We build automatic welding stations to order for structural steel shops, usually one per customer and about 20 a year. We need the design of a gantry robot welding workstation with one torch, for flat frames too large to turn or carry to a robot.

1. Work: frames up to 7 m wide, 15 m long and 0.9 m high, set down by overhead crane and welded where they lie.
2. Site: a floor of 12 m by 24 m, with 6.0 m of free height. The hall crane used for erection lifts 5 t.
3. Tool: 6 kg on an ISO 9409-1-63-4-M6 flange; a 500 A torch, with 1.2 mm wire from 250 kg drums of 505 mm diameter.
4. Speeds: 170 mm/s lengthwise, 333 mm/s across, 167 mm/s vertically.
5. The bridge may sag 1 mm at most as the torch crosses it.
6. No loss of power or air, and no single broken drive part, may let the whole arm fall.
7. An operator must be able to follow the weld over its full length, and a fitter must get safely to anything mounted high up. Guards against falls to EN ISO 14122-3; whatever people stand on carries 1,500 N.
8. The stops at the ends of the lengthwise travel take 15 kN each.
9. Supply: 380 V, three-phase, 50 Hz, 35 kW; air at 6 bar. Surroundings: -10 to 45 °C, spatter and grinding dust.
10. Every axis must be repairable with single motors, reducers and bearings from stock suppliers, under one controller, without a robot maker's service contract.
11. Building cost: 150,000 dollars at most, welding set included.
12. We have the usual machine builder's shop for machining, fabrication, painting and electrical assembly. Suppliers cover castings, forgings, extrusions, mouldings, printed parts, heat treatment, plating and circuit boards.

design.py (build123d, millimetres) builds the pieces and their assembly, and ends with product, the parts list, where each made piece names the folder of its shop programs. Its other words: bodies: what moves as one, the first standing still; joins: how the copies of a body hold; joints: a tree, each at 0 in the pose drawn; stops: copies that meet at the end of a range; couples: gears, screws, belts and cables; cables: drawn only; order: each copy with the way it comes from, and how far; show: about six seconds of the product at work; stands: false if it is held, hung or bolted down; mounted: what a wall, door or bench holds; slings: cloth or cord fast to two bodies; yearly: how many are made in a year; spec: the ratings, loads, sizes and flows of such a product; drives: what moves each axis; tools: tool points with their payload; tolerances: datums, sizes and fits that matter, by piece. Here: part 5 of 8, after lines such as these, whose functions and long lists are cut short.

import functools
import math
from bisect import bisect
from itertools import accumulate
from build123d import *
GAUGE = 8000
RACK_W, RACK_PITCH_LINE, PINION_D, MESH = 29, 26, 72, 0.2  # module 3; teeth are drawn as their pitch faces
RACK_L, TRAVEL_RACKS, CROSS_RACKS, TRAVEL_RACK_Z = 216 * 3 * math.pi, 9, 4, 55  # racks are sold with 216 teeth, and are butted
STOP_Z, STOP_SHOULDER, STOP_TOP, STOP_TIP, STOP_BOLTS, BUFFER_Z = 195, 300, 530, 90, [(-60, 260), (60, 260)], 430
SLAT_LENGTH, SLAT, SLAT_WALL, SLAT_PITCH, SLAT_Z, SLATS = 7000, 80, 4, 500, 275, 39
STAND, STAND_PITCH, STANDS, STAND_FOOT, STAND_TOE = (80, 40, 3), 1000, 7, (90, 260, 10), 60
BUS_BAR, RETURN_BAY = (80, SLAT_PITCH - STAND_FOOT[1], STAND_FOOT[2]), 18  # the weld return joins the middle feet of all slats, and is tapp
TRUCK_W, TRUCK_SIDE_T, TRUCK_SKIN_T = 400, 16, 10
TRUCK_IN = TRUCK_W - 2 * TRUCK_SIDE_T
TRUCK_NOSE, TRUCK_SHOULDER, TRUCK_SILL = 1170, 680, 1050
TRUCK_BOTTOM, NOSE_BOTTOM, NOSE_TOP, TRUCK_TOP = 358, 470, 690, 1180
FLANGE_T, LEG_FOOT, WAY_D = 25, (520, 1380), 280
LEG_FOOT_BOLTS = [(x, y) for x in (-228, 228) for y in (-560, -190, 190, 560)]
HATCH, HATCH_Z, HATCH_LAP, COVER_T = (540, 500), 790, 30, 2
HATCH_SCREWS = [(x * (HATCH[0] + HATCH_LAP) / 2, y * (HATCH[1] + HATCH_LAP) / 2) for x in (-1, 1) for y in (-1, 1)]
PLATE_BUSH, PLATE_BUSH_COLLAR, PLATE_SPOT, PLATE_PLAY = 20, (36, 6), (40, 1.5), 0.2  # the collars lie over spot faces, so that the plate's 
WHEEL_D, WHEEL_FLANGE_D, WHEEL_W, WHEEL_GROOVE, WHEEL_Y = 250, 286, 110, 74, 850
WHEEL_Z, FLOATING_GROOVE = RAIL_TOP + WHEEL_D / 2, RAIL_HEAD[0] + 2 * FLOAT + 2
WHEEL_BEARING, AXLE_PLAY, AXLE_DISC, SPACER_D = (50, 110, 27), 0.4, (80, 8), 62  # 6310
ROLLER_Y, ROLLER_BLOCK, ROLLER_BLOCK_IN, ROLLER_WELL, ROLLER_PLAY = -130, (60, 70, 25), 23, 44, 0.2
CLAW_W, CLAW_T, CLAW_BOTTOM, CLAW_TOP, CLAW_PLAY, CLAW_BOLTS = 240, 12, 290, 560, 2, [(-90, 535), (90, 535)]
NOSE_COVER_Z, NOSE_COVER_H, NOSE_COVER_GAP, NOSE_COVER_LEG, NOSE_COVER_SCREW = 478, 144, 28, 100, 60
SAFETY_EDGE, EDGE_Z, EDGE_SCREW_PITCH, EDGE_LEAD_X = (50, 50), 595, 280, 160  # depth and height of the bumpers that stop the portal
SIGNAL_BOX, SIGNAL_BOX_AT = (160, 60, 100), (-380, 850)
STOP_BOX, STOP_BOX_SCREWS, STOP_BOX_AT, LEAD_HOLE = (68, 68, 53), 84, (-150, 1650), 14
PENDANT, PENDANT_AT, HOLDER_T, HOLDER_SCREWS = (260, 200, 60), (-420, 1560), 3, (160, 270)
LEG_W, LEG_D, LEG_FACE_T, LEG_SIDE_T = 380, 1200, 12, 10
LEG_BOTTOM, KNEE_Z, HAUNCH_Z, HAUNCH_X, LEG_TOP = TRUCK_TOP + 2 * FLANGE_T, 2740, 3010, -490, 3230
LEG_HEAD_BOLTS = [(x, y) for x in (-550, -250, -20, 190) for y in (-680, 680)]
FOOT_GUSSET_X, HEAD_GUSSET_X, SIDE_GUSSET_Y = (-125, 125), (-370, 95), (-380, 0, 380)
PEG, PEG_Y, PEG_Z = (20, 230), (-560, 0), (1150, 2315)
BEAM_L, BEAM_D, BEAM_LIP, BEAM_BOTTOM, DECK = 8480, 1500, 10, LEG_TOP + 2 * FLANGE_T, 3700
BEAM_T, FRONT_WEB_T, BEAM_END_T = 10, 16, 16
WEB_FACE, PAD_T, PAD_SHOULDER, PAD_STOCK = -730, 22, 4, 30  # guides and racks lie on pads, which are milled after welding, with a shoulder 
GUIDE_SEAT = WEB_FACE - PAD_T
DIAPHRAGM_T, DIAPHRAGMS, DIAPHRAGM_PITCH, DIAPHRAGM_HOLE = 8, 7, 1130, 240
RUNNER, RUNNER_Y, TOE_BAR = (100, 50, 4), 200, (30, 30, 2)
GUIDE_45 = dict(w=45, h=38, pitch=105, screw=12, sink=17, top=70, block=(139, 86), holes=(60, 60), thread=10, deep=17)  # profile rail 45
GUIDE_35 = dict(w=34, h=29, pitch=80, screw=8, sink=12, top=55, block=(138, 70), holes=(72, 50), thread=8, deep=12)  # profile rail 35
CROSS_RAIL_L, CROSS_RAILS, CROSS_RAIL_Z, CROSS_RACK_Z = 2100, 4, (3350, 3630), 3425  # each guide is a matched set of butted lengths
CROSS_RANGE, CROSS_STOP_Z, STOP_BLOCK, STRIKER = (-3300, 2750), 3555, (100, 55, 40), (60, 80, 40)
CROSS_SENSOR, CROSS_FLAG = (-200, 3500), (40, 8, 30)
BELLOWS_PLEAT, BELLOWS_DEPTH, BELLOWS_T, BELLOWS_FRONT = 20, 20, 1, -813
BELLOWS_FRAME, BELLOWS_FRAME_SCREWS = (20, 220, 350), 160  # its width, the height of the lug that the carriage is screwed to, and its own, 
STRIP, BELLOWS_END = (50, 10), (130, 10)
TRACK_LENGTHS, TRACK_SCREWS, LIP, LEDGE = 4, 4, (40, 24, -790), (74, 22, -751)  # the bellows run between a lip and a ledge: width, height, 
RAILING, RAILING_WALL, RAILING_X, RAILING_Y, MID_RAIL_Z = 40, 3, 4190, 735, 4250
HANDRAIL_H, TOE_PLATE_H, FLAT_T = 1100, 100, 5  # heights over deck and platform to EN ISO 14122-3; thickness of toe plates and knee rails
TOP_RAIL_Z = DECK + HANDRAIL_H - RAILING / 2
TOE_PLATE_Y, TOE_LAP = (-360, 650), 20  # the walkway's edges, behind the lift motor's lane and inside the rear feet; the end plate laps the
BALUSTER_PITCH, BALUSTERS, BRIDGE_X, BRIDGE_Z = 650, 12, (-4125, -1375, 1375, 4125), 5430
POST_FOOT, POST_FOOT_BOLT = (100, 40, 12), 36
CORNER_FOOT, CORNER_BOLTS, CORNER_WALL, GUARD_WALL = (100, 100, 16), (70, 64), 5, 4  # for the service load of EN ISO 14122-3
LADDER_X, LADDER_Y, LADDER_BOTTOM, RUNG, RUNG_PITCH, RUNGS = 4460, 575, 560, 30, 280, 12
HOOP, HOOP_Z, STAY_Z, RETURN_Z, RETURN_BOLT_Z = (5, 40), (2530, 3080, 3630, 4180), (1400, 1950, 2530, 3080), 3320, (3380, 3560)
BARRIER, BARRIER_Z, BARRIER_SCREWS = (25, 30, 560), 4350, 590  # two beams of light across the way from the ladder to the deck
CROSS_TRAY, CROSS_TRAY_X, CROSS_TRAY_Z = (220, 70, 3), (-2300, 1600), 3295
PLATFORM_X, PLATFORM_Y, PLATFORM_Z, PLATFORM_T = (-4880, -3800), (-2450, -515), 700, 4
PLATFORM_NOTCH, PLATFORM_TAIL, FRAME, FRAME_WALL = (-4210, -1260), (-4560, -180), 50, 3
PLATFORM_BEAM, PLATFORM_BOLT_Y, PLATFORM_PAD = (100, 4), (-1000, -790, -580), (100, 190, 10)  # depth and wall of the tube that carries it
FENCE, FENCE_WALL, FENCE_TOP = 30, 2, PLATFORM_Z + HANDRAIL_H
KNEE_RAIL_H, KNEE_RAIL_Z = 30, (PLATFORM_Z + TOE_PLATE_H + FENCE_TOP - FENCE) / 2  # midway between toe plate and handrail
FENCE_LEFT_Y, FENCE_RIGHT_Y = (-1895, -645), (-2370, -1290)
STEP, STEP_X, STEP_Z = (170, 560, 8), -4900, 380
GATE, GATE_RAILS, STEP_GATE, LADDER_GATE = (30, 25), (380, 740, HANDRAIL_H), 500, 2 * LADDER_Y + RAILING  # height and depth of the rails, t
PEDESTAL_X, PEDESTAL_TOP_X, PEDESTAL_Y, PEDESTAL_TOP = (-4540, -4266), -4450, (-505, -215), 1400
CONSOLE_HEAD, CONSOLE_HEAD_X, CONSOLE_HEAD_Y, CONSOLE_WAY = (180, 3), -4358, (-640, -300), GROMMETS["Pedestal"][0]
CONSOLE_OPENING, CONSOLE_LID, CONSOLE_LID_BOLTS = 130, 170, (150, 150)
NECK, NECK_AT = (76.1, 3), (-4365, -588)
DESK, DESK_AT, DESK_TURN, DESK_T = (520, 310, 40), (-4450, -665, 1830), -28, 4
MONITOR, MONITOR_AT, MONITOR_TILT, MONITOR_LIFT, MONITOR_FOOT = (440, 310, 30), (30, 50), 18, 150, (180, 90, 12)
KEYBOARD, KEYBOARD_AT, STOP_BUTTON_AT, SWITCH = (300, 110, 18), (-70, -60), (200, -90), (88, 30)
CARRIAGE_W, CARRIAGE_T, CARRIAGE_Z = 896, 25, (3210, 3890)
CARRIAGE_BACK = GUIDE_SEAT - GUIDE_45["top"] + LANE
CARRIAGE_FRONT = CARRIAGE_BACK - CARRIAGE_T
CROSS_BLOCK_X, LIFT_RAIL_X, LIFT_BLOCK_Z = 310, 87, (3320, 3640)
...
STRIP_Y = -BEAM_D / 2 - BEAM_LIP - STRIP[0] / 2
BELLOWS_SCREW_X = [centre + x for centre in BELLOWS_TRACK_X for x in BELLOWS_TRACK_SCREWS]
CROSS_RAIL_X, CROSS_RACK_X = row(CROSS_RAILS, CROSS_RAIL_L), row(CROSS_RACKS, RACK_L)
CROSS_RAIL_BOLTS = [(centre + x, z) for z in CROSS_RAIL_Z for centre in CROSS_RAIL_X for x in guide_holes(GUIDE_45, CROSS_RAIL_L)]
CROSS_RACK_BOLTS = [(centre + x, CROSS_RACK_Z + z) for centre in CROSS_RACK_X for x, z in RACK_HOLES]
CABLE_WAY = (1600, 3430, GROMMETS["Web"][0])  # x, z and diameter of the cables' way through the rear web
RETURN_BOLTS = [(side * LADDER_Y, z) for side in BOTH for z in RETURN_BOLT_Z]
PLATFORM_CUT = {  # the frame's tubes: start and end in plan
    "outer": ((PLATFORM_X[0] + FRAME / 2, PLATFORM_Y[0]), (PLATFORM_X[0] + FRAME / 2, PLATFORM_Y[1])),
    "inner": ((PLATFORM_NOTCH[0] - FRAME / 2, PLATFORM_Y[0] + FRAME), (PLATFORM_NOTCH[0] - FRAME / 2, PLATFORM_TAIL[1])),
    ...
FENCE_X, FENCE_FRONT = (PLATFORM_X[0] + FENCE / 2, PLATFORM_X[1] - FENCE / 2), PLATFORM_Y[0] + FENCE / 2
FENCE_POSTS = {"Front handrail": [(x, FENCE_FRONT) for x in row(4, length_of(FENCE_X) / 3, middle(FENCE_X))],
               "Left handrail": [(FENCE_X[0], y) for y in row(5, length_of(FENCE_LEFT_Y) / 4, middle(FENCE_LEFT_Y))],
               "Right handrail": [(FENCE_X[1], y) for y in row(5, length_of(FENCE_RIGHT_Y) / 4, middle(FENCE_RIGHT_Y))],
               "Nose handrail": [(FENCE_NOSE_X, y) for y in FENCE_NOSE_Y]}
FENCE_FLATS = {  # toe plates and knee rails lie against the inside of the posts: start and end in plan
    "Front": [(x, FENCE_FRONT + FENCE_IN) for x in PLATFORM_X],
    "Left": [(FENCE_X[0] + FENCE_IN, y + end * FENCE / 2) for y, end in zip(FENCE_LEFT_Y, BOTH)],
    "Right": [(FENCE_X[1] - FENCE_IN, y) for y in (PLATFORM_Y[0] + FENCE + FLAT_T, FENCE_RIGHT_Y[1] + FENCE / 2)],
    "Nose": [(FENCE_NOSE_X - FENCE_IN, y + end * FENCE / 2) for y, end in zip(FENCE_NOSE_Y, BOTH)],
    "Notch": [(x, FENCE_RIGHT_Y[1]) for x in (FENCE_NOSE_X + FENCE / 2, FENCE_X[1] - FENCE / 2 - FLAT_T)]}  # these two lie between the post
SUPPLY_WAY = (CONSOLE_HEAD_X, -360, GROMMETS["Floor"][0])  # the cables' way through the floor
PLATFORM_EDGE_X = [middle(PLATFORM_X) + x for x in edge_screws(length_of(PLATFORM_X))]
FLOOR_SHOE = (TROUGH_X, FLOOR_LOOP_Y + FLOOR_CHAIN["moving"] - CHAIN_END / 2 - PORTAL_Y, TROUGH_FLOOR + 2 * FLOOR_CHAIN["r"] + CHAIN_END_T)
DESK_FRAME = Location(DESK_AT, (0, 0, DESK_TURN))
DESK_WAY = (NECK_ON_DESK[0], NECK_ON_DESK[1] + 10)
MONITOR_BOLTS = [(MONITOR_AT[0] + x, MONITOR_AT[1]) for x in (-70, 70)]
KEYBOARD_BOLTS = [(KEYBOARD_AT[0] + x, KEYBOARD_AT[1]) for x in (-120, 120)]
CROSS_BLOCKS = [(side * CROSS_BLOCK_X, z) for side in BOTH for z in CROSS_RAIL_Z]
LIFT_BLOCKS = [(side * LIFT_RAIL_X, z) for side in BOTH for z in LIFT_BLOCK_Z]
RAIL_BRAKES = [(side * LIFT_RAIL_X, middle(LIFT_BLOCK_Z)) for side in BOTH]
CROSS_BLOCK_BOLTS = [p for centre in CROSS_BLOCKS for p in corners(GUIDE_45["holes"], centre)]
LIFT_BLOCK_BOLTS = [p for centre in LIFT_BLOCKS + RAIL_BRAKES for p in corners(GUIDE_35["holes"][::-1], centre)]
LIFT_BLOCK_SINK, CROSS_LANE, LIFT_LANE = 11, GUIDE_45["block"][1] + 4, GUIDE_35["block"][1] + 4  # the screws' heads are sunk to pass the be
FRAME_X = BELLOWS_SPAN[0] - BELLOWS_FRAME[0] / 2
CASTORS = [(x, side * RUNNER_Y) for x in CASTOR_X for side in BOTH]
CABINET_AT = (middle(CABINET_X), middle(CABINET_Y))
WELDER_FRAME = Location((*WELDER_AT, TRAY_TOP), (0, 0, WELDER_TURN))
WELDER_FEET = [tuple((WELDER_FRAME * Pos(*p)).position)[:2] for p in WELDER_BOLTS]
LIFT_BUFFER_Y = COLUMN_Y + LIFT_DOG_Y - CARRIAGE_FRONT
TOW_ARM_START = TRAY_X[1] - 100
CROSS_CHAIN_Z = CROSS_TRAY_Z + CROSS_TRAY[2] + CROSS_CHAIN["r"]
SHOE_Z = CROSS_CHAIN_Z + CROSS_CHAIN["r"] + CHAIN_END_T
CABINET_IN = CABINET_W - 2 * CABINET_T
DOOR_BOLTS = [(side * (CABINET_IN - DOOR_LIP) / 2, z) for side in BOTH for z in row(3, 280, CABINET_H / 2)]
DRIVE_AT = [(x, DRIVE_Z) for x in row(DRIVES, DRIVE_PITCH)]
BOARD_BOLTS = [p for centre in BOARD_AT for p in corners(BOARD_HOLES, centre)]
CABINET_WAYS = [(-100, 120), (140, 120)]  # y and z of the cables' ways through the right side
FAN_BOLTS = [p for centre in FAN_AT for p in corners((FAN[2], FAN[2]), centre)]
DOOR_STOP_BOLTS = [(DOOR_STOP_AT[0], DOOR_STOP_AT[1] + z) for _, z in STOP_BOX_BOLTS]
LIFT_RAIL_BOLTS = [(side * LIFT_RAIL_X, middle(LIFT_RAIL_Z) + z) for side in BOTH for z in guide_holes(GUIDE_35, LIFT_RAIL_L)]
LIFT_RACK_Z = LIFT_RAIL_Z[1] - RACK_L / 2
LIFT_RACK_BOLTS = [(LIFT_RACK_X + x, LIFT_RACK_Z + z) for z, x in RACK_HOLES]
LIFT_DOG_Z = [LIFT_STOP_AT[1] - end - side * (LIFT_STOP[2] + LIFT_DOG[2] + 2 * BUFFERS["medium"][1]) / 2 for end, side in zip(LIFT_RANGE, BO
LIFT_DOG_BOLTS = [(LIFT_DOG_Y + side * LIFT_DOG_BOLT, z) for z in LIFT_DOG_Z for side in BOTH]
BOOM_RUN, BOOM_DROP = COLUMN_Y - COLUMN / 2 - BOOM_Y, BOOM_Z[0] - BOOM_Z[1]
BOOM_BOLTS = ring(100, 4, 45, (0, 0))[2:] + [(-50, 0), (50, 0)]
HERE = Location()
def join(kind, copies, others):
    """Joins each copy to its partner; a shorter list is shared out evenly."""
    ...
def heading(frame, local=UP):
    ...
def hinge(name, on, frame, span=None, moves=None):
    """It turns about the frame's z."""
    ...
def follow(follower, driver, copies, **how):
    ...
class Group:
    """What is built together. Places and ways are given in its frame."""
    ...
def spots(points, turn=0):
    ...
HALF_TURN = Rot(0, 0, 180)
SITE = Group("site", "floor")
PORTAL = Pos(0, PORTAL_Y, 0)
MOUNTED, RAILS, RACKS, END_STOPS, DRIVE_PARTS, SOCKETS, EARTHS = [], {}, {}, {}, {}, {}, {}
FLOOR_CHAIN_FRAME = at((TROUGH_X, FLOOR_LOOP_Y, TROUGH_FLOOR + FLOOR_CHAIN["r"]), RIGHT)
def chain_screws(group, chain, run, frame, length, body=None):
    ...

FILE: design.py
RETURN_AT = (0, (RETURN_BAY + 1) * SLAT_PITCH - STAND_TOE - BUS_BAR[1] / 2, BUS_BAR[2])


def lay_bed():
    slats = [k * SLAT_PITCH for k in range(SLATS)]
    grid = [(x, y) for y in slats for x in row(STANDS, STAND_PITCH)]
    feet = SITE.fit("Stand foot", spots(on_z(0, grid)))
    MOUNTED.extend(feet)
    middles = feet[STANDS // 2::STANDS]
    bars = SITE.fit("Bus bar", [Pos(0, y - STAND_TOE - BUS_BAR[1] / 2, 0) for y in slats[1:]], weld=middles[1:])
    join("weld", bars, middles[:-1])
    SITE.fit("Return stud", [Pos(RETURN_AT)], travel=60, weld=[bars[RETURN_BAY]])
    stands = SITE.fit("Stand", spots(on_z(STAND_FOOT[2], grid)), weld=feet)
    halves = [SITE.fit("Slat", [at((0, y, SLAT_Z), way) for y in slats]) for way in (LEFT, RIGHT)]
    join("weld", *halves)
    for k, (left, right) in enumerate(zip(*halves)):
        under = stands[k * STANDS:(k + 1) * STANDS]
        join("weld", [left], under[:STANDS // 2 + 1])
        join("weld", [right], under[STANDS // 2:])


SERVO_NAMES = {"2 kW": SERVO_130, "750 W": SERVO_80, "400 W": SERVO_60, "200 W": SERVO_60_SHORT}


def servo(group, axis, power, frame, way=DOWN):
    """The motor's face lies in the frame, with its shaft along z."""
    DRIVE_PARTS[axis] = group.unit([(f"Servo {power}", frame, None), (f"Rotor {power}", frame, f"{axis} rotor")], heading(frame, way))
    hinge(f"{axis} rotor", group.body, group.frame * frame)
    SOCKETS[axis] = SERVO_NAMES[power]["plug"], group.frame * frame * at(socket_of(SERVO_NAMES[power]), RIGHT)
    return DRIVE_PARTS[axis][1:]


def plug_in(group, axis):
    thread, socket = SOCKETS[axis]
    place = group.frame.inverse() * socket
    group.fit(f"Motor plug M{thread}", [place], heading(place), 2 * PLUG_THREAD)


def servo_screws(group, power, frame, length, coat=None):
    motor = SERVO_NAMES[power]
    group.screws(motor["screw"], length, on_z(-motor["flange"], ring(motor["pcd"], 4, 45)), DOWN, frame, coat=coat)


def rack_drive(group, axis, joint, kind, frame, ratio, rack, sense):
    """Servo, planetary gearbox, and the pinion on its own shaft and bearing; the gearbox's face lies in the frame."""
    drive, motor, turning = group.inner(f"{axis} drive", frame), Pos(0, 0, -GEARBOX["length"]), f"{axis} pinion"
    _, output, sun = drive.unit([(f"{kind} gearbox", HERE, None), (f"{kind} gearbox output", HERE, turning), (f"{kind} gearbox input", HERE, f"{axis} rotor")])
    shaft = drive.fit("Pinion shaft", [HERE], body=turning)
    output_screws(drive, GEARBOX, HERE, SHAFT_FLANGE_T, 25, turning)
    bell = drive.fit("Bearing bell", [HERE])
    join("press", bearing(drive, "NA 4908", Pos(0, 0, NEEDLE_Z), turning, None, UP), shaft + bell)
    drive.fit("Pinion key", [HERE], RIGHT, 30, turning)
    pinion = drive.fit(f"{kind} pinion", [Pos(0, 0, PINION_REACH - RACK_W)], body=turning, press=shaft)
    for piece in ("Pinion disc", "Disc screw with nylon patch"):
        drive.fit(piece, [Pos(0, 0, PINION_REACH + PINION_DISC[1])], travel=30, body=turning)
    servo(drive, axis, "2 kW", motor)
    servo_screws(drive, "2 kW", motor, 25)
    drive.hub_screw(GEARBOX_HUB, HERE, f"{axis} rotor", 70)
    hinge(turning, group.body, drive.frame)
    follow(turning, joint, [pinion[0], rack], ratio=sense * 360 / (math.pi * PINION_D), unit=True)
    follow(f"{axis} rotor", turning, [sun, output], ratio=ratio, unit=True)
    return drive


PLATE_FACE = BELL_FLANGE[1] + DRIVE_PLATE_T  # from the gearbox's face to the far side of the plate that carries it


def gearbox_screws(group, frame):
    group.screws(GEARBOX["screw"], 45, on_z(PLATE_FACE, GEARBOX_BOLTS), UP, frame)


def bearing(group, name, place, inner_body, outer_body, way):
    return group.unit([(f"Bearing {name} inner ring", place, inner_body), (f"Bearing {name} outer ring", place, outer_body)], way, 100)


def fit_wheel(truck, name, piece, y, rail):
    wheel, half, width = truck.inner(f"{name} set", at((0, y, WHEEL_Z), RIGHT, DOWN), name), WHEEL_W / 2, WHEEL_BEARING[2]
    tread = wheel.fit(piece, [HERE])
    first = bearing(wheel, "6310", Pos(0, 0, -half), "portal", name, DOWN)
    wheel.fit("Inner spacer", [Pos(0, 0, width - half)], body="portal")
    second = bearing(wheel, "6310", Pos(0, 0, half - width), "portal", name, UP)
    join("press", [first[1], second[1]], tread)
    truck.take(wheel, DOWN, 400)
    truck.fit("Outer spacer", [at((s * half, y, WHEEL_Z), (s, 0, 0)) for s in BOTH], DOWN)
    truck.fit("Axle", [at((0, y, WHEEL_Z), RIGHT)], RIGHT, 450, press=[first[0], second[0]])
    for s in BOTH:
        truck.fit("Axle disc", [at((s * TRUCK_W / 2, y, WHEEL_Z), (s, 0, 0))], (s, 0, 0))
        truck.screws(16, 35, [(s * (TRUCK_W / 2 + AXLE_DISC[1]), y, WHEEL_Z)], (s, 0, 0))
    hinge(name, "portal", wheel.frame)
    follow(name, "travel", [tread[0], rail], friction=True)


def build_travel_drive(truck, hand, side):
    """Drive, rollers and limit switch on one plate. The rollers idle: the rail touches only the one that the plate leans on."""
    unit, seat = truck.inner(f"{hand} drive plate"), SHELF_TOP - ROLLER_BLOCK[2]
    plate = unit.fit("Guiding plate" if side < 0 else "Floating plate", [Pos(0, 0, SHELF_TOP)])
    unit.fit("Roller block", [Pos(x, y, seat) * turn for (x, y), turn in zip(ROLLERS, (HALF_TURN, HERE))], DOWN, weld=plate)
    for s, (x, y) in zip(BOTH, ROLLERS):
        name, axle = f"{hand} {'inner' if s < 0 else 'outer'} roller", Pos(x, y, seat)
        unit.unit([("Guide roller stud", axle, None), ("Guide roller", axle, name)], DOWN, 60)
        unit.fit("Guide roller nut", [Pos(x, y, SHELF_TOP)])
        hinge(name, "portal", truck.frame * axle)
    gearbox = at((TRAVEL_PINION_X, 0, SHELF_TOP + PLATE_FACE), DOWN, BACK)
    unit.take(rack_drive(unit, f"{hand} travel", "travel", "Travel", gearbox, 40, RACKS[hand], -side))
    gearbox_screws(unit, gearbox)
    unit.fit("Limit switch", [Pos(*SENSOR_AT, TRAVEL_PLATE_TOP)])
    return unit


def side_frame(side):
    """Its x points outward."""
    return PORTAL * Rot(0, 0, 90 - 90 * side) * Pos(GAUGE / 2, 0, 0)


def on_site(body, frame):
    """For pieces that are fitted straight to what stands."""
    group = Group("site", body, frame)
    group.steps = SITE.steps
    return group


TRAVEL_BUFFERS = {}
SIGNAL_BOX_FRAME = Pos(TRUCK_IN / 2, *SIGNAL_BOX_AT) * Rot(0, 0, 90)
STOP_BOX_FRAME = at((LEG_W / 2, *STOP_BOX_AT), RIGHT)
PENDANT_FRAME = Pos(LEG_W / 2, *PENDANT_AT) * Rot(0, 0, 90)


def build_truck(hand, side):
    truck, ends = Group(f"{hand} truck", "portal", side_frame(side)), [HALF_TURN, HERE][::side]
    outer = truck.fit("Truck outer side", [Pos(TRUCK_IN / 2, 0, 0)])
    shelf = truck.fit("Drive shelf", [Pos(0, 0, TRUCK_BOTTOM)], LEFT, weld=outer)
    if side < 0:
        truck.earth("truck", at((TRUCK_IN / 2, 200, 900), LEFT), outer)
    noses = truck.fit("Truck nose", ends, LEFT, weld=outer)
    inner = truck.fit("Truck inner side", [Pos(-TRUCK_W / 2, 0, 0)], LEFT, weld=shelf + noses)
    truck.fit("Truck flange", [Pos(0, 0, TRUCK_TOP)], weld=outer + inner)
    truck.fit("Hose peg", [at((-TRUCK_W / 2, side * y, PEG_Z[0]), LEFT) for y in PEG_Y], LEFT, weld=inner)
    for end, y in (("front", -side * WHEEL_Y), ("rear", side * WHEEL_Y)):
        fit_wheel(truck, f"{hand} {end} wheel", "Wheel" if side < 0 else "Floating wheel", y, RAILS[hand])
    for end in ends:
        truck.grommet("Nose", [end * at((EDGE_LEAD_X, TRUCK_NOSE, EDGE_Z), BACK)], heading(end, BACK))
    from_hatch = [(-50, 0, 0), (0, -SIGNAL_BOX_AT[0], 0), (-600, 0, 0)]
    truck.fit("Signal box", [SIGNAL_BOX_FRAME], from_hatch)
    truck.fit("Screw M4x12 with nylon patch", [SIGNAL_BOX_FRAME * at(p, BACK) for p in on_y(3, module_bolts(SIGNAL_BOX))], from_hatch)
    through_hatch = [(0, 0, HATCH_Z - HATCH[1] / 2 - SHELF_TOP - PLATE_FACE + PINION_REACH + PINION_DISC[1] + 2), (-600, 0, 0)]
    truck.take(build_travel_drive(truck, hand, side), through_hatch)
    truck.fit("Plate bush", spots(on_z(SHELF_TOP, TRAVEL_BUSHES)), through_hatch)
    truck.fit("Screw M12x45", spots(on_z(TRAVEL_PLATE_TOP - PLATE_SPOT[1] + PLATE_PLAY + PLATE_BUSH_COLLAR[1], TRAVEL_BUSHES)), through_hatch)
    plug_in(truck, f"{hand} travel")
    truck.fit("Hatch", [Pos(-TRUCK_W / 2, 0, HATCH_Z)], LEFT)
    truck.screws(6, 12, [(-TRUCK_W / 2 - COVER_T, y, HATCH_Z + z) for y, z in HATCH_SCREWS], LEFT)
    SITE.take(truck, travel=400)
    site, TRAVEL_BUFFERS[hand], face = on_site("portal", truck.frame), [], TRUCK_NOSE + CLAW_T
    for way in (FRONT, BACK)[::side]:
        site.fit("Rail claw", [Pos(0, way[1] * (face - CLAW_T / 2), 0)], way)
        site.screws(10, 25, on_y(way[1] * face, CLAW_BOLTS), way)
        TRAVEL_BUFFERS[hand] += site.fit("Large buffer", [at((0, way[1] * face, BUFFER_Z), way)], way)
        nose, skin = site.inner(f"{hand} nose {way[1]:+}", HERE if way == BACK else HALF_TURN), TRUCK_NOSE + NOSE_COVER_GAP
        nose.fit("Nose cover", [HERE])
        nose.fit("Truck bumper", [Pos(0, skin, EDGE_Z)], BACK)
        nose.screws(5, 12, [(x, skin - COVER_T, EDGE_Z) for x in edge_screws(TRUCK_W)], FRONT)
        site.take(nose, way)
    for s in BOTH:
        site.screws(6, 12, on_x(s * (TRUCK_W / 2 + COVER_T), NOSE_SCREWS), (s, 0, 0))


def build_leg(hand, side):
    leg = Group(f"{hand} leg", "portal", side_frame(side))
    foot = leg.fit("Leg foot", [Pos(0, 0, LEG_BOTTOM - FLANGE_T)])
    outer = leg.fit("Leg outer wall", [Pos(LEG_W / 2, 0, 0)], RIGHT, weld=foot)
    inner = leg.fit("Leg inner wall", [HERE], LEFT, weld=foot)
    faces = [leg.fit("Leg face", [Pos(0, s * (LEG_D - LEG_FACE_T) / 2, 0)], (0, s, 0), weld=foot + outer + inner) for s in BOTH]
    head = leg.fit("Leg head", [Pos(0, 0, LEG_TOP)], weld=outer + inner + faces[0] + faces[1])
    for s, face, wall in zip(BOTH, faces, (inner, outer)):
        ribs = leg.fit("Foot gusset", spots([(x, s * LEG_D / 2, LEG_BOTTOM) for x in FOOT_GUSSET_X], 90 * s), (0, s, 0), weld=face)
        ribs += leg.fit("Foot gusset", spots([(s * LEG_W / 2, y, LEG_BOTTOM) for y in SIDE_GUSSET_Y], 90 - 90 * s), (s, 0, 0), weld=wall)
        join("weld", ribs, foot)
        join("weld", leg.fit("Head gusset", [at((x, s * LEG_D / 2, LEG_TOP), DOWN, (0, s, 0)) for x in HEAD_GUSSET_X], (0, s, 0), weld=face), head)
    join("weld", leg.fit("Haunch gusset", [at((HAUNCH_X, y, LEG_TOP), DOWN, LEFT) for y in SIDE_GUSSET_Y], LEFT, weld=inner), head)
    join("weld", inner, leg.fit("Hose peg", [at((-LEG_W / 2, side * y, PEG_Z[1]), LEFT) for y in PEG_Y], LEFT))
    leg.fit("Stop box", [STOP_BOX_FRAME], RIGHT)
    leg.screws(4, 12, on_z(3, STOP_BOX_BOLTS), UP, STOP_BOX_FRAME)
    if side < 0:
        holder = leg.fit("Pendant holder", [PENDANT_FRAME], RIGHT)
        leg.screws(6, 12, on_y(-HOLDER_T, HOLDER_BOLTS), FRONT, PENDANT_FRAME)
        leg.fit("Pendant", [PENDANT_FRAME * Pos(0, -HOLDER_T, 0)], [(0, 0, 50), (300, 0, 0)], rests=holder)
    SITE.take(leg)
    for s in BOTH:
        SITE.screws(20, 45, [(x, y, LEG_BOTTOM) for x, y in LEG_FOOT_BOLTS if s * x > 0], UP, leg.frame, "portal", (s, 0, 0))


CROSS_PARTS = {}


def build_beam():
    beam, rear = Group("beam", "portal", PORTAL), BEAM_D / 2
    floor = beam.fit("Beam floor", [Pos(0, 0, BEAM_BOTTOM)])
    beam.fit("Beam seat", [PORTAL.inverse() * side_frame(s) * Pos(0, 0, BEAM_BOTTOM - FLANGE_T) for s in BOTH], DOWN, weld=floor)
    webs = beam.fit("Front web", [Pos(0, WEB_FACE, 0)], weld=floor) + beam.fit("Rear web", [Pos(0, rear, 0)], weld=floor)
    walls = beam.fit("Diaphragm", [Pos(x, middle(BEAM_IN), middle(WEB_Z)) for x in row(DIAPHRAGMS, DIAPHRAGM_PITCH)], travel=500, weld=floor)
    walls += beam.fit("Beam end", [Pos(s * (BEAM_L - BEAM_END_T) / 2, 0, 0) for s in BOTH], travel=500, weld=floor)
    for web in webs:
        join("weld", walls, [web])
    join("weld", beam.butt("Cross rail pad", [at((x, WEB_FACE, z), FRONT) for z in CROSS_RAIL_Z for x in CROSS_RAIL_X], FRONT), webs[:1])
    beam.fit("Cross rack pad", [at((x, WEB_FACE, CROSS_RACK_Z), FRONT) for x in CROSS_RACK_X], FRONT, weld=webs[:1])
    beam.fit("Cross flag", [Pos(CROSS_SENSOR[0] + CROSS_RANGE[0] + 100, WEB_FACE - CROSS_FLAG[1] / 2, CROSS_SENSOR[1] - CROSS_FLAG[2] / 2)], FRONT, weld=webs[:1])
    deck = beam.fit("Deck", [Pos(0, 0, DECK)], weld=webs + walls[-2:])
    CROSS_PARTS["runners"] = {}
    for s in BOTH:
        CROSS_PARTS["runners"][s] = beam.fit("Runner", [at((0, y, DECK + RUNNER[1] / 2), (s, 0, 0)) for y in (-RUNNER_Y, RUNNER_Y)], weld=deck)
        beam.fit("Toe bar", [at((0, -RAILING_Y, DECK + TOE_BAR[1] / 2), (s, 0, 0))], weld=deck)
        beam.fit("Toe plate", [Pos(s * BEAM_L / 4, y, DECK) for y in TOE_PLATE_Y], weld=deck)
        beam.fit("Bellows guide", [Pos(s * BEAM_L / 4, STRIP_Y, DECK - STRIP[1])], FRONT, weld=deck)
    beam.fit("End toe plate", [Pos(-(BEAM_L + FLAT_T) / 2, 0, DECK - TOE_LAP)], LEFT, weld=deck)
    beam.fit("Chain tray", [Pos(0, rear, CROSS_TRAY_Z)], BACK, weld=webs[1:])
    beam.grommet("Web", [at((CABLE_WAY[0], rear, CABLE_WAY[1]), BACK)], BACK)
    beam.butt("Cross rail", [at((x, GUIDE_SEAT, z), FRONT) for z in CROSS_RAIL_Z for x in CROSS_RAIL_X], FRONT)
    beam.screws(12, 40, on_y(GUIDE_SEAT - GUIDE_45["h"] + GUIDE_45["sink"], CROSS_RAIL_BOLTS), FRONT)
    CROSS_PARTS["rack"] = beam.butt("Cross rack", [at((x, GUIDE_SEAT, CROSS_RACK_Z), FRONT) for x in CROSS_RACK_X], FRONT)[CROSS_RACKS // 2]
    beam.screws(8, 35, on_y(GUIDE_SEAT - RACK_W + 9, CROSS_RACK_BOLTS), FRONT)
    for piece, size, z, side in (("Bellows lip", LIP, DECK, 1), ("Bellows ledge", LEDGE, BEAM_BOTTOM, -1)):
        beam.fit(piece, [Pos(x, 0, z) for x in BELLOWS_TRACK_X], (0, 0, side))
        beam.screws(6, 12, [(x, size[2], z + side * COVER_T) for x in BELLOWS_SCREW_X], (0, 0, side))
    SITE.take(beam)
    for s in BOTH:
        for way in (FRONT, BACK):
            SITE.screws(20, 45, [(x, y, LEG_TOP) for x, y in LEG_HEAD_BOLTS if way[1] * y > 0], DOWN, side_frame(s), "portal", way)


LIFT_PARTS = {}
LIFT_GEARBOX = at((LIFT_PINION[0], CARRIAGE_BACK + PLATE_FACE, LIFT_PINION[1]), FRONT)
CROSS_GEARBOX = at((CROSS_PINION[0], CARRIAGE_FRONT - PLATE_FACE, CROSS_PINION[1]), BACK, UP)
LIFT_SEAT = COLUMN_Y + COLUMN / 2 + LIFT_PAD[1]
CARRIAGE_SENSORS = [at((CROSS_SENSOR[0], CARRIAGE_FRONT, CROSS_SENSOR[1]), FRONT), at((LIFT_SENSOR[0], CARRIAGE_BACK, LIFT_SENSOR[1]), BACK)]


def build_carriage():
    carriage = Group("carriage", "carriage", PORTAL)
    plate = carriage.fit("Carriage plate", [Pos(0, CARRIAGE_BACK, 0)])
    carriage.fit("Tow plate", [Pos(0, 0, CARRIAGE_Z[1])], weld=plate)
    CROSS_PARTS["striker"] = carriage.fit("Striker", [Pos(0, CARRIAGE_BACK + STRIKER[1] / 2, CROSS_STOP_Z - STRIKER[2] / 2)], BACK, weld=plate)[0]
    stop = (LIFT_STOP_AT[0], CARRIAGE_FRONT, LIFT_STOP_AT[1])
    carriage.fit("Lift stop", [Pos(stop)], FRONT, weld=plate)
    LIFT_PARTS["buffers"] = [carriage.fit("Medium buffer", [Pos(stop) * at((0, LIFT_BUFFER_Y, s * LIFT_STOP[2] / 2), (0, 0, s))], (0, 0, s), 100)[0] for s in (1, -1)]
    for piece, centres in (("Lift block", LIFT_BLOCKS), ("Rail brake", RAIL_BRAKES)):
        carriage.fit(piece, [at((x, LIFT_SEAT, z), BACK, UP) for x, z in centres], FRONT)
    carriage.screws(8, 20, on_y(CARRIAGE_BACK - LIFT_BLOCK_SINK, LIFT_BLOCK_BOLTS), BACK, sunk=LIFT_BLOCK_SINK)
    carriage.fit("Cross block", [at((x, GUIDE_SEAT, z), FRONT) for x, z in CROSS_BLOCKS], BACK)
    carriage.screws(10, 35, on_y(CARRIAGE_FRONT, CROSS_BLOCK_BOLTS), FRONT)
    for axis, frame, ratio, rack, sense in (("cross", CROSS_GEARBOX, 20, CROSS_PARTS["rack"], 1), ("lift", LIFT_GEARBOX, 40, "Lift rack-1", -1)):
        drive = rack_drive(carriage, axis, axis, axis.title(), frame, ratio, rack, sense)
        drive.fit("Drive plate", [Pos(0, 0, BELL_FLANGE[1])])
        gearbox_screws(drive, HERE)
        carriage.take(drive, heading(frame, DOWN))
        carriage.screws(10, 40, on_z(BELL_FLANGE[1], corners(DRIVE_PLATE_BOLTS)), DOWN, frame)
        plug_in(carriage, axis)
    for place in CARRIAGE_SENSORS:
        carriage.fit("Limit switch", [place], heading(place), 150)
    carriage.fit("Brake valve", [Pos(*VALVE_AT, TRAY_Z)])
    carriage.screws(4, 12, [(VALVE_AT[0] + x, VALVE_AT[1], TRAY_Z + 4) for x, _ in VALVE_BOLTS], UP)
    carriage.fit("Wire booster", [Pos(*BOOSTER_AT, TRAY_Z)])
    carriage.screws(6, 16, on_z(CARRIAGE_Z[1], corners(BOOSTER_FEET, BOOSTER_AT)), DOWN)
    SITE.take(carriage, RIGHT, BEAM_L / 2 + CARRIAGE_W)
    site, CROSS_PARTS["buffers"] = on_site("portal", PORTAL), []
    for s, x in zip(BOTH, CROSS_STOP_X):
        stop, turn = site.inner(f"cross stop {x:+}", Pos(x, WEB_FACE, CROSS_STOP_Z) * Rot(0, 90 - 90 * s, 0)), Rot(0, 90 - 90 * s, 0)
        stop.fit("Cross stop", [HERE])
        CROSS_PARTS["buffers"] += stop.fit("Large buffer", [at((0, CROSS_BUFFER_Y, 0), LEFT)], LEFT)
        site.take(stop, FRONT)
        site.screws(10, 60, [(x + s * bolt, WEB_FACE - STOP_BLOCK[1] + STOP_BLOCK_SINK, CROSS_STOP_Z) for bolt in STOP_BLOCK_BOLTS], FRONT, sunk=STOP_BLOCK_SINK)
        inner, pleats, outer = [Pos(s * x, BELLOWS_FRONT, BELLOWS_Z) * turn for x in (FRAME_X, BELLOWS_SPAN[0], BEAM_L / 2 - BELLOWS_FRAME[0] / 2)]
        cover = site.unit([("Bellows", pleats, "carriage"), ("Bellows frame", inner, "carriage"), ("Bellows frame", outer, "portal")], (s, 0, 0), BEAM_L / 2)
        join("glue", cover[:1], cover[1:])
        site.screws(6, 35, [(s * FRAME_X, CARRIAGE_FRONT, BELLOWS_Z + z) for z in FRAME_SCREWS], FRONT, body="carriage")
        site.fit("Bellows end", [Pos(s * (BEAM_L + BELLOWS_END[1]) / 2, 0, 0)], (s, 0, 0))
        site.screws(8, 25, on_x(s * (BEAM_L / 2 + BELLOWS_END[1]), END_BOLTS), (s, 0, 0))
        site.screws(6, 20, on_x(s * (BEAM_L / 2 + BELLOWS_END[1]), FRAME_END_BOLTS), (s, 0, 0))


CABINET_FRAME = Pos(*CABINET_AT, TRAY_TOP)

def build_cabinet():
    cabinet, back = Group("cabinet", "carriage", PORTAL * CABINET_FRAME), CABINET_D / 2
    floor = cabinet.fit("Cabinet floor", [HERE])
    hood = cabinet.fit("Cabinet hood", [HERE], LEFT, weld=floor)
    side = cabinet.fit("Cabinet side", [Pos(CABINET_W / 2, 0, 0)], RIGHT, weld=floor + hood)
    front = cabinet.fit("Cabinet front", [Pos(0, -back, 0)], FRONT, weld=floor + hood + side)
    cabinet.fit("Cabinet pocket", [Pos(0, -back - CABINET_T, CABINET_LID[2])], FRONT, weld=front)
    cabinet.fit("Pendant hook", [Pos(-CABINET_W / 2, *HOOK_AT)], LEFT, weld=hood)
    panel = cabinet.fit("Drive panel", [Pos(0, PANEL_Y, 0)], BACK, CABINET_D, weld=hood + side)
    cabinet.fit("Door post", [Pos(s * (CABINET_IN - DOOR_LIP) / 2, back, 0) for s in BOTH], BACK, weld=hood + side)
    cabinet.earth("panel", at((40, PANEL_Y, 170), BACK), panel)
    cabinet.fit("Filter mat", [at((0, -back, CABINET_MOUTH[2]), BACK)], BACK, CABINET_D, glue=front)
    cabinet.grommet("Cabinet", [at(p, RIGHT) for p in on_x(CABINET_W / 2, CABINET_WAYS)], RIGHT)
    units = [("Servo drive", DRIVE, DRIVE_AT)] + [(name, size, [centre]) for name, (size, centre) in MODULES.items()]
    for name, size, centres in units:
        cabinet.fit(name, spots(on_y(PANEL_Y, centres)), BACK, CABINET_D)
        cabinet.screws(4, 8, on_y(PANEL_Y + 3, [p for centre in centres for p in module_bolts(size, centre)]), BACK)
    cabinet.fit("Standoff", [at(p, BACK) for p in on_y(PANEL_Y, BOARD_BOLTS)], BACK, CABINET_D)
    cabinet.fit("Brake board", [at(p, BACK) for p in on_y(PANEL_Y + BOARD_LIFT, BOARD_AT)], BACK, CABINET_D)
    cabinet.screws(3, 6, on_y(PANEL_Y + BOARD_LIFT + BOARD[2], BOARD_BOLTS), BACK)
    door = cabinet.inner("cabinet door", Pos(0, back, 0))
    leaf = door.fit("Cabinet door", [HERE])
    door.earth("door", at((-200, 0, 200), FRONT), leaf)
    door.fit("Fan", [at(p, FRONT) for p in on_y(0, FAN_AT)], FRONT)
    door.screws(4, 12, on_y(CABINET_T, FAN_BOLTS), BACK)
    door.fit("Fan filter", [at(p, BACK) for p in on_y(CABINET_T, FAN_AT)], BACK, glue=leaf)  # the fans blow inward, so that no grinding dust is drawn through the slots
    door.fit("Stop box", [at((DOOR_STOP_AT[0], CABINET_T, DOOR_STOP_AT[1]), BACK)], BACK)
    door.screws(4, 16, on_y(CABINET_T + 3, DOOR_STOP_BOLTS), BACK)
    door.nuts(4, on_y(0, DOOR_STOP_BOLTS), FRONT)
    cabinet.take(door, BACK)
    cabinet.screws(6, 12, on_y(back + CABINET_T, DOOR_BOLTS), BACK)
    return cabinet


CROSS_CHAIN_FRAME = at((TOW_ARM_X + CHAIN_END / 2 - CROSS_CHAIN["fixed"], TOW_ARM_Y[1], CROSS_CHAIN_Z), FRONT)


def build_tray():
    site, rail = on_site("carriage", PORTAL), TRAY_TOP + RAILING / 2
    site.unit([("Cross chain", CROSS_CHAIN_FRAME, "portal"), ("Cross chain end", CROSS_CHAIN_FRAME, "carriage")], travel=500)
    chain_screws(site, CROSS_CHAIN, "fixed", CROSS_CHAIN_FRAME, 16, "portal")
    site.nuts(6, on_y(-CROSS_CHAIN["r"] - CROSS_TRAY[2], chain_bolts(CROSS_CHAIN, "fixed")), FRONT, CROSS_CHAIN_FRAME, "portal")
    tray = site.inner("tray")
    pan = tray.fit("Tray", [Pos(0, 0, TRAY_Z)])
    tray.fit("Drum ring", [Pos(*DRUM_AT, TRAY_TOP)], weld=pan)
    root = tray.fit("Tow arm root", [at((TOW_ARM_START, TOW_ARM_Y[0], rail), RIGHT)], weld=pan)
    arm = tray.fit("Tow arm", [at((TOW_ARM_X, TOW_ARM_Y[0] - RAILING / 2, rail), BACK)], weld=root)
    drop = tray.fit("Tow arm drop", [at((TOW_ARM_X, TOW_ARM_Y[1], TRAY_TOP), DOWN)], DOWN, weld=arm)
    tray.fit("Cable rest", [Pos(TOW_ARM_X + RAILING / 2 - CABLE_REST[0] / 2, middle(TOW_ARM_Y), TRAY_TOP + RAILING)], weld=arm)
    tray.fit("Chain shoe", [Pos(TOW_ARM_X, TOW_ARM_Y[1], SHOE_Z)], DOWN, weld=drop)
    tray.fit("Castor pad", spots(on_z(TRAY_Z, CASTORS)), DOWN, weld=pan)
    tray.earth("tray", Pos(-120, 320, TRAY_TOP), pan)
    for k, (x, y) in enumerate(CASTORS):
        name, top = f"castor {k + 1}", TRAY_Z - CASTOR_PAD_T
        axle = at((x, y, top + CASTOR_AXLE), BACK, DOWN)
        _, wheel = tray.unit([("Castor fork", Pos(x, y, top), None), ("Castor wheel", axle, name)], DOWN)
        tray.screws(8, 16, on_z(top - CASTOR_PLATE[2], corners(CASTOR_HOLES, (x, y))), DOWN)
        hinge(name, "carriage", PORTAL * axle)
        follow(name, "cross", [wheel, CROSS_PARTS["runners"][1 if x > 0 else -1][y > 0]], friction=True)
    tray.take(build_cabinet())
    tray.screws(6, 12, [(CABINET_AT[0] + x, CABINET_AT[1] + y, TRAY_Z) for x, y in CABINET_BOLTS], DOWN)
    tray.unit([("Welding source", WELDER_FRAME, None), ("Welding source panels", WELDER_FRAME, None)], travel=700)
    tray.screws(8, 20, on_z(TRAY_Z, WELDER_FEET), DOWN)
    site.take(tray)
    site.screws(8, 16, on_z(TRAY_TOP, TOW_BOLTS), UP)
    chain_screws(site, CROSS_CHAIN, "moving", CROSS_CHAIN_FRAME, 16)
    drum = site.fit("Wire drum", [Pos(*DRUM_AT, TRAY_TOP)], travel=700, rests=pan)
    site.fit("Drum hood", [Pos(*DRUM_AT, TRAY_TOP + DRUM_H)], rests=drum)


LIFT_CHAIN_FRAME = at((LIFT_CHAIN_X, CARRIAGE_FRONT - LIFT_CHAIN["r"], LIFT_LOOP_Z), LEFT, DOWN)
SCANNER_FRAME = Pos(0, BOOM_Y - BOOM_FLANGE[1], BOOM_Z[1])


def build_column():
    column, half, mid = Group("column", "column", PORTAL * Pos(0, COLUMN_Y, 0)), COLUMN / 2, middle(LIFT_RAIL_Z)
    flange = column.fit("Column flange", [Pos(0, 0, COLUMN_Z[0])])
    tube = column.fit("Column", [HERE], weld=flange)
    cap = column.fit("Column cap", [Pos(0, 0, COLUMN_Z[1])], weld=tube)
    column.fit("Lifting eye", [Pos(0, 0, COLUMN_Z[1] + COLUMN_CAP_T)], weld=cap)
    for s in BOTH:
        join("weld", column.fit("Column gusset", spots([(s * half, y, COLUMN_Z[0]) for y in (-half / 2, half / 2)], 90 - 90 * s), (s, 0, 0), weld=tube), flange)
    column.fit("Chain bracket", [Pos(0, CARRIAGE_FRONT - 2 * LIFT_CHAIN["r"] - CHAIN_END_T - COLUMN_Y, 0)], FRONT, weld=flange)
    column.earth("column", Pos(-165, -110, COLUMN_Z[0]), flange)
    slope = Vector(0, -BOOM_RUN, -BOOM_DROP).normalized()
    boom = column.fit("Boom", [at((0, -half, BOOM_Z[0]), tuple(slope), (0, slope.Z, -slope.Y))], FRONT, weld=tube)
    column.fit("Boom flange", [Pos(0, BOOM_Y - COLUMN_Y, BOOM_Z[1])], FRONT, weld=boom)
    column.fit("Lift rail pad", [at((s * LIFT_RAIL_X, half, mid), BACK, (0, 0, s)) for s in BOTH], BACK, weld=tube)
    column.fit("Lift rack pad", [at((LIFT_RACK_X, half, LIFT_RACK_Z), BACK, UP)], BACK, weld=tube)
    column.fit("Lift rail", [at((s * LIFT_RAIL_X, half + LIFT_PAD[1], mid), BACK, UP) for s in BOTH], BACK)
    column.screws(8, 30, on_y(half + LIFT_PAD[1] + GUIDE_35["h"] - GUIDE_35["sink"], LIFT_RAIL_BOLTS), BACK)
    column.fit("Lift rack", [at((LIFT_RACK_X, half + LIFT_RACK_PAD[1], LIFT_RACK_Z), BACK, UP)], BACK)
    column.screws(8, 40, on_y(half + LIFT_RACK_PAD[1] + RACK_W - 9, LIFT_RACK_BOLTS), BACK)
    SITE.take(column, DOWN, COLUMN_Z[1] + EYE[2] + 50 - CARRIAGE_Z[0])
    site = on_site("column", column.frame)
    LIFT_PARTS["dogs"] = site.fit("Lift dog", [Pos(half, LIFT_DOG_Y, z) for z in LIFT_DOG_Z], [(20, 0, 0), (0, -400, 0)])
    site.screws(12, 50, on_x(half + LIFT_DOG[0], LIFT_DOG_BOLTS), RIGHT)
    site = on_site("column", PORTAL)
    site.unit([("Lift chain", LIFT_CHAIN_FRAME, "carriage"), ("Lift chain end", LIFT_CHAIN_FRAME, "column")], travel=1800)
    chain_screws(site, LIFT_CHAIN, "fixed", LIFT_CHAIN_FRAME, 16, "carriage")
    chain_screws(site, LIFT_CHAIN, "moving", LIFT_CHAIN_FRAME, 16)
    site.fit("Front cover", [Pos(0, CARRIAGE_BACK, 0)], FRONT, 600, "carriage")
    for s in BOTH:
        site.screws(6, 12, [(s * (CARRIAGE_W / 2 + COVER_T), CARRIAGE_BACK - CARRIAGE_T / 2, z) for z in FRONT_COVER_SCREW_Z], (s, 0, 0), body="carriage")
    head = site.inner("scanner head", SCANNER_FRAME)
    plate = head.fit("Scanner plate", [HERE])
    head.fit("Scanner guard", [Pos(0, -SCANNER_PLATE_T, 0)], FRONT, weld=plate)
    head.fit("Scanner", [Pos(0, -SCANNER_PLATE_T, 0)])
    head.screws(6, 16, on_y(0, SCANNER_BOLTS), BACK)
    site.take(head, FRONT)
    site.screws(8, 16, on_y(-SCANNER_PLATE_T, BOOM_BOLTS), FRONT, SCANNER_FRAME)


def build_guardrail():
    site, foot_t, mids, tops = on_site("portal", PORTAL), POST_FOOT[2], [], []
    for name, y in (("front", -RAILING_Y), ("rear", RAILING_Y)):
        rail = site.inner(f"{name} guardrail", Pos(0, y, 0))
        feet = rail.fit("Corner foot", [Pos(s * RAILING_X, math.copysign(CORNER_FOOT_Y, y) - y, DECK) for s in BOTH])
        posts = rail.fit("Corner post", [Pos(s * RAILING_X, 0, DECK + CORNER_FOOT[2]) for s in BOTH], weld=feet)
        low = [rail.fit("Mid rail", [at((0, 0, MID_RAIL_Z), (s, 0, 0))], FRONT, weld=[post])[0] for s, post in zip(BOTH, posts)]
        balusters = rail.fit("Baluster", [Pos(x, 0, MID_RAIL_Z + RAILING / 2) for x in row(BALUSTERS, BALUSTER_PITCH)], weld=low)
        top = [rail.fit("Top rail", [at((0, 0, TOP_RAIL_Z), (s, 0, 0), (0, s, 0))], weld=[post])[0] for s, post in zip(BOTH, posts)]
        join("weld", balusters, top)
        join("weld", [low[0], top[0]], [low[1], top[1]])
        site.take(rail, travel=1800)
        mids.append(posts[0])
        tops.append(top[0])
    for s in BOTH:
        site.screws(10, 25, [(x, y, DECK + CORNER_FOOT[2]) for x, y in POST_BOLTS if s * y > 0], UP, beside=(0, s, 0))
    for z, ends in ((MID_RAIL_Z, mids), (TOP_RAIL_Z, tops)):
        site.fit("End rail", [at((-RAILING_X, RAILING / 2 - RAILING_Y, z), BACK)], LEFT, weld=ends)
    seat = TOP_RAIL_Z + RAILING / 2
    bolts = [(x + end * POST_FOOT_BOLT, s * RAILING_Y) for x in BRIDGE_X for s in BOTH for end in BOTH]
    site.fit("Rail sleeve", spots(on_z(seat - RAILING + GUARD_WALL, bolts)), travel=50)
    for k, x in enumerate(BRIDGE_X):
        bridge = site.inner(f"bridge {k + 1}", Pos(x, 0, 0))
        feet = bridge.fit("Post foot", [Pos(0, s * RAILING_Y, seat) for s in BOTH])
        posts = bridge.fit("Bridge post", [Pos(0, s * RAILING_Y, seat + foot_t) for s in BOTH], weld=feet)
        bridge.fit("Bridge bar", [at((0, -RAILING_Y - RAILING / 2, BRIDGE_Z), BACK)], weld=posts)
        site.take(bridge)
    site.screws(8, 65, on_z(seat + foot_t, bolts), UP)
    site.nuts(8, on_z(seat - RAILING, bolts), DOWN)


def build_ladder():
    site, wall, post_x = on_site("portal", PORTAL), (GAUGE + LEG_W) / 2, (BEAM_L + RAILING) / 2
    ladder = site.inner("ladder")
    stringers = ladder.fit("Stringer", [Pos(LADDER_X, s * LADDER_Y, LADDER_BOTTOM) for s in BOTH])
    rungs = ladder.fit("Rung", [at((LADDER_X, RAILING / 2 - LADDER_Y, LADDER_BOTTOM + RAILING + k * RUNG_PITCH), BACK) for k in range(RUNGS)], RIGHT)
    hoops = ladder.fit("Hoop", [Pos(LADDER_X + RAILING / 2, 0, z) for z in HOOP_Z], RIGHT)
    for s, stringer in zip(BOTH, stringers):
        y = s * LADDER_Y
        join("weld", rungs + hoops, [stringer])
        stays = ladder.fit("Long stay", [at((wall + POST_FOOT[2], y, z), RIGHT) for z in STAY_Z], LEFT, weld=[stringer])
        ladder.fit("Post foot", [at((wall, y, z), RIGHT, UP) for z in STAY_Z], LEFT, weld=stays)
        stays = ladder.fit("Short stay", [at((post_x + RAILING / 2, y, z), RIGHT) for z in (*HOOP_Z[2:], TOP_RAIL_Z)], LEFT, weld=[stringer])
        post = ladder.fit("Return post", [Pos(post_x, y, RETURN_Z)], LEFT, weld=stays)
        ladder.fit("Light barrier", [Pos(post_x, y - s * RAILING / 2, BARRIER_Z) * Rot(0, 0, 90 + 90 * s)], (0, -s, 0))
        ladder.screws(5, 12, [(post_x, y - s * (RAILING / 2 + 3), BARRIER_Z + z) for z in BARRIER_BOLTS], (0, -s, 0))
    ladder.fit("Ladder gate", [Pos(BEAM_L / 2, 0, DECK) * Rot(0, 0, 90)], LEFT, weld=post)  # on the deck's side of the posts, clear of the light beams
    site.take(ladder, RIGHT)
    site.screws(8, 20, on_x(wall + POST_FOOT[2], STAY_BOLTS), RIGHT)
    site.screws(8, 12, on_x(BEAM_L / 2 + RAILING_WALL, RETURN_BOLTS), RIGHT, sunk=RAILING)


CONSOLE_Z = PEDESTAL_TOP + CONSOLE_HEAD[0] / 2


def build_platform():
    site, level, truck = on_site("portal", PORTAL), PLATFORM_Z - PLATFORM_T - FRAME / 2, -(GAUGE + TRUCK_W) / 2
    stage, tubes = site.inner("platform"), {}
    for name, (start, end) in PLATFORM_CUT.items():
        tubes[name] = stage.fit(f"Platform {name} tube", [at((*start, PLATFORM_BEAM_Z if name == "inner" else level), tuple((Vector(end) - Vector(start)).normalized()))])[0]
    for a, b in (("outer", "front"), ("outer", "cross"), ("inner", "front"), ("inner", "cross"), ("inner", "notch"), ("side", "front"), ("side", "notch")):
        join("weld", [tubes[a]], [tubes[b]])
    floor = stage.fit("Platform floor", [Pos(0, 0, PLATFORM_Z)], weld=list(tubes.values()))
    stage.fit("Platform pad", [at((truck, y, PLATFORM_BEAM_Z), LEFT) for y in PLATFORM_BOLT_Y], RIGHT, weld=[tubes["inner"]])
    hanger = stage.fit("Floor chain hanger", [Pos(FLOOR_SHOE) * Pos(0, 0, CHAIN_SHOE_T)], DOWN, weld=[tubes["cross"]])
    stage.fit("Floor chain shoe", spots([FLOOR_SHOE], 90), DOWN, weld=hanger)
    fence = {}
    for (name, points), (edge, ends), way in zip(FENCE_POSTS.items(), FENCE_FLATS.items(), (RIGHT, BACK, BACK, BACK)):
        posts = fence[edge] = stage.fit("Fence post", spots(on_z(PLATFORM_Z, points)))
        join("weld", floor, posts)
        centre = [middle(span) for span in zip(*ends)]
        stage.fit(f"{edge} toe plate", [at((*centre, PLATFORM_Z), UP, way)], travel=HANDRAIL_H, weld=floor + posts)
        stage.fit(f"{edge} knee rail", [at((*centre, KNEE_RAIL_Z - KNEE_RAIL_H / 2), UP, way)], travel=HANDRAIL_H, weld=posts)
        stage.fit(name, [at((*points[0], FENCE_TOP - FENCE / 2), way) * Pos(0, 0, -FENCE / 2)], weld=posts)
    notch, corner = [middle(span) for span in zip(*FENCE_FLATS["Notch"])], fence["Nose"][:1]
    stage.fit("Notch toe plate", [Pos(*notch, PLATFORM_Z)], travel=HANDRAIL_H, weld=floor + corner)
    stage.fit("Notch knee rail", [Pos(*notch, KNEE_RAIL_Z - KNEE_RAIL_H / 2)], travel=HANDRAIL_H, weld=corner + ["Right knee rail-1"])
    stage.fit("Notch handrail", [at((*FENCE_FLATS["Notch"][0], FENCE_TOP - FENCE / 2), RIGHT)], weld=["Nose handrail-1", "Right handrail-1"])
    stage.fit("Console guard", [Pos(0, 0, PLATFORM_Z)], travel=HANDRAIL_H, weld=floor + fence["Left"][-1:])
    stage.fit("Step gate", [Pos(FENCE_X[0] - GATE[1] / 2, FENCE_LEFT_Y[0] - (FENCE + STEP_GATE) / 2, PLATFORM_Z) * Rot(0, 0, -90)], LEFT, weld=fence["Left"][:1])
    gate = middle((FENCE_FRONT, FENCE_LEFT_Y[0]))
    hangers = stage.fit("Step hanger", [Pos(PLATFORM_X[0] + FRAME / 2, y, STEP_Z) for y in row(2, STEP[1] - 2 * FENCE, gate)], DOWN, weld=[tubes["outer"]])
    stage.fit("Step", [Pos(STEP_X, gate, STEP_Z - STEP[2])], DOWN, weld=hangers)
    side = stage.fit("Pedestal side", [Pos(PEDESTAL_X[1] - COVER_T / 2, middle(PEDESTAL_Y), PLATFORM_Z)], weld=floor)
    faces = stage.fit("Pedestal face", [Pos(PEDESTAL_X[1], y, PLATFORM_Z) for y in row(2, length_of(PEDESTAL_Y) - COVER_T, middle(PEDESTAL_Y))], weld=side)
    join("weld", faces, floor)
    hood = stage.fit("Pedestal hood", [Pos(PEDESTAL_X[1], middle(PEDESTAL_Y), PLATFORM_Z)], weld=faces + side)
    head = stage.fit("Console head", [at((CONSOLE_HEAD_X, CONSOLE_HEAD_Y[0], CONSOLE_Z), BACK)], weld=hood)
    stage.fit("Switch plate", [at((CONSOLE_HEAD_X, CONSOLE_HEAD_Y[0], CONSOLE_Z), FRONT)], FRONT, weld=head)
    stage.earth("console", at((CONSOLE_HEAD_X - CONSOLE_HEAD[0] / 2 + CONSOLE_HEAD[1], CONSOLE_HEAD_Y[1] - 40, CONSOLE_Z), RIGHT), head)
    back = at((CONSOLE_HEAD_X, CONSOLE_HEAD_Y[1], CONSOLE_Z), BACK)
    stage.fit("Console back", [back], BACK, weld=head)
    neck = stage.fit("Console neck", [Pos(*NECK_AT, PEDESTAL_TOP + CONSOLE_HEAD[0])], weld=head)
    stage.fit("Desk", [DESK_FRAME], weld=neck)
    stage.fit("Platform bumper", [Pos(middle(PLATFORM_X), PLATFORM_Y[0], level) * HALF_TURN], FRONT)
    stage.screws(5, 60, [(x, PLATFORM_Y[0] + FRAME, level) for x in PLATFORM_EDGE_X], BACK, beside=DOWN)
    stage.grommet("Floor", [Pos(*SUPPLY_WAY[:2], PLATFORM_Z)], DOWN)
    stage.grommet("Pedestal", [Pos(*SUPPLY_WAY[:2], PEDESTAL_TOP + CONSOLE_HEAD[1])], [(0, 0, CONSOLE_HEAD[0] / 2), (0, 300, 0)])
    stage.grommet("Desk", [DESK_FRAME * Pos(DESK_WAY)], UP)
    stage.fit("Console lid", [back * Pos(0, 0, DESK_T)], BACK)
    stage.screws(4, 8, on_z(DESK_T + COVER_T, corners(CONSOLE_LID_BOLTS)), UP, back)
    stage.grommet("Lid", [back * Pos(0, 0, DESK_T + COVER_T)], BACK)
    switch = at((CONSOLE_HEAD_X, CONSOLE_HEAD_Y[0] - DESK_T, CONSOLE_Z), FRONT)
    stage.fit("Main switch", [switch], FRONT)
    stage.screws(4, 12, on_z(8, SWITCH_BOLTS), UP, switch)
    for name, place in (("Monitor", MONITOR_AT), ("Keyboard", KEYBOARD_AT), ("Stop button", STOP_BUTTON_AT)):
        stage.fit(name, [DESK_FRAME * Pos(place)])
    under_desk = [heading(DESK_FRAME, (0, 0, -60)), heading(DESK_FRAME, (0, -300, 0))]  # from the operator's side, below the desk's lip
    stage.fit("Screw M5x12 with nylon patch", [DESK_FRAME * at(p, DOWN) for p in on_z(-DESK_T, MONITOR_BOLTS + KEYBOARD_BOLTS)], under_desk)
    stage.fit("Stop button nut", [DESK_FRAME * at((*STOP_BUTTON_AT, -DESK_T), DOWN)], DOWN, 100)
    site.take(stage, LEFT, 600)
    site.screws(12, 25, on_x(truck - PLATFORM_PAD[2], PLATFORM_BOLTS[::2]), LEFT)
    over_floor = [(-80, 0, 0), (0, -500, 0), (0, 0, 1500)]  # the upper ones are put in from the platform, clear of the desk and through the toe plate
    site.fit("Screw M12x25 with nylon patch", [at(p, LEFT) for p in on_x(truck - PLATFORM_PAD[2], PLATFORM_BOLTS[1::2])], over_floor)
    chain_screws(SITE, FLOOR_CHAIN, "moving", FLOOR_CHAIN_FRAME, 16, "portal")


ARM = PORTAL * Pos(0, COLUMN_Y, COLUMN_Z[0] - COLUMN_FLANGE[1]) * Rot(180, 0, 0)
UPPER_ARM_FRAME = ARM * at((SHOULDER_X, HUB_FACE, SHOULDER_Z), BACK, UP)
ELBOW_FRAME = ARM * Pos(SHOULDER_X, 0, SHOULDER_Z + UPPER_ARM)
FOREARM_FRAME = ELBOW_FRAME * Pos(J4_OUT, 0, ELBOW_RISE)
WRIST_FRAME = FOREARM_FRAME * Pos(WRIST_X, 0, 0)
TORCH_FRAME = WRIST_FRAME * at((WRIST, 0, 0), RIGHT, DOWN)
# These are the controller's limits for each axis alone; it must also keep the arm clear of the carriage's cover, which the torch meets with J2 at 114
ARM_RANGES = {"J1": [-170, 170], "J2": [-90, 155], "J3": [-86, 169], "J4": [-155, 155], "J5": [-137, 134], "J6": [-220, 220]}


def case_screws(group, unit, frame, length, start=0):
    group.screws(unit["screw"], length, on_z(unit["flange"], ring(unit["pcd"], unit["n"], start)), UP, frame)


def output_screws(group, unit, frame, through, length, body=None):
    group.screws(unit["out_screw"], length, on_z(unit["out"] + through, ring(unit["out_pcd"], unit["out_n"])), UP, frame, body)


def stop_post(group, centre, y):
    group.fit("Stop post", [at((centre[0], y, centre[1]), FRONT)], FRONT)
    group.screws(16, 150, on_y(y - STOP_POST[1], [centre]), FRONT)
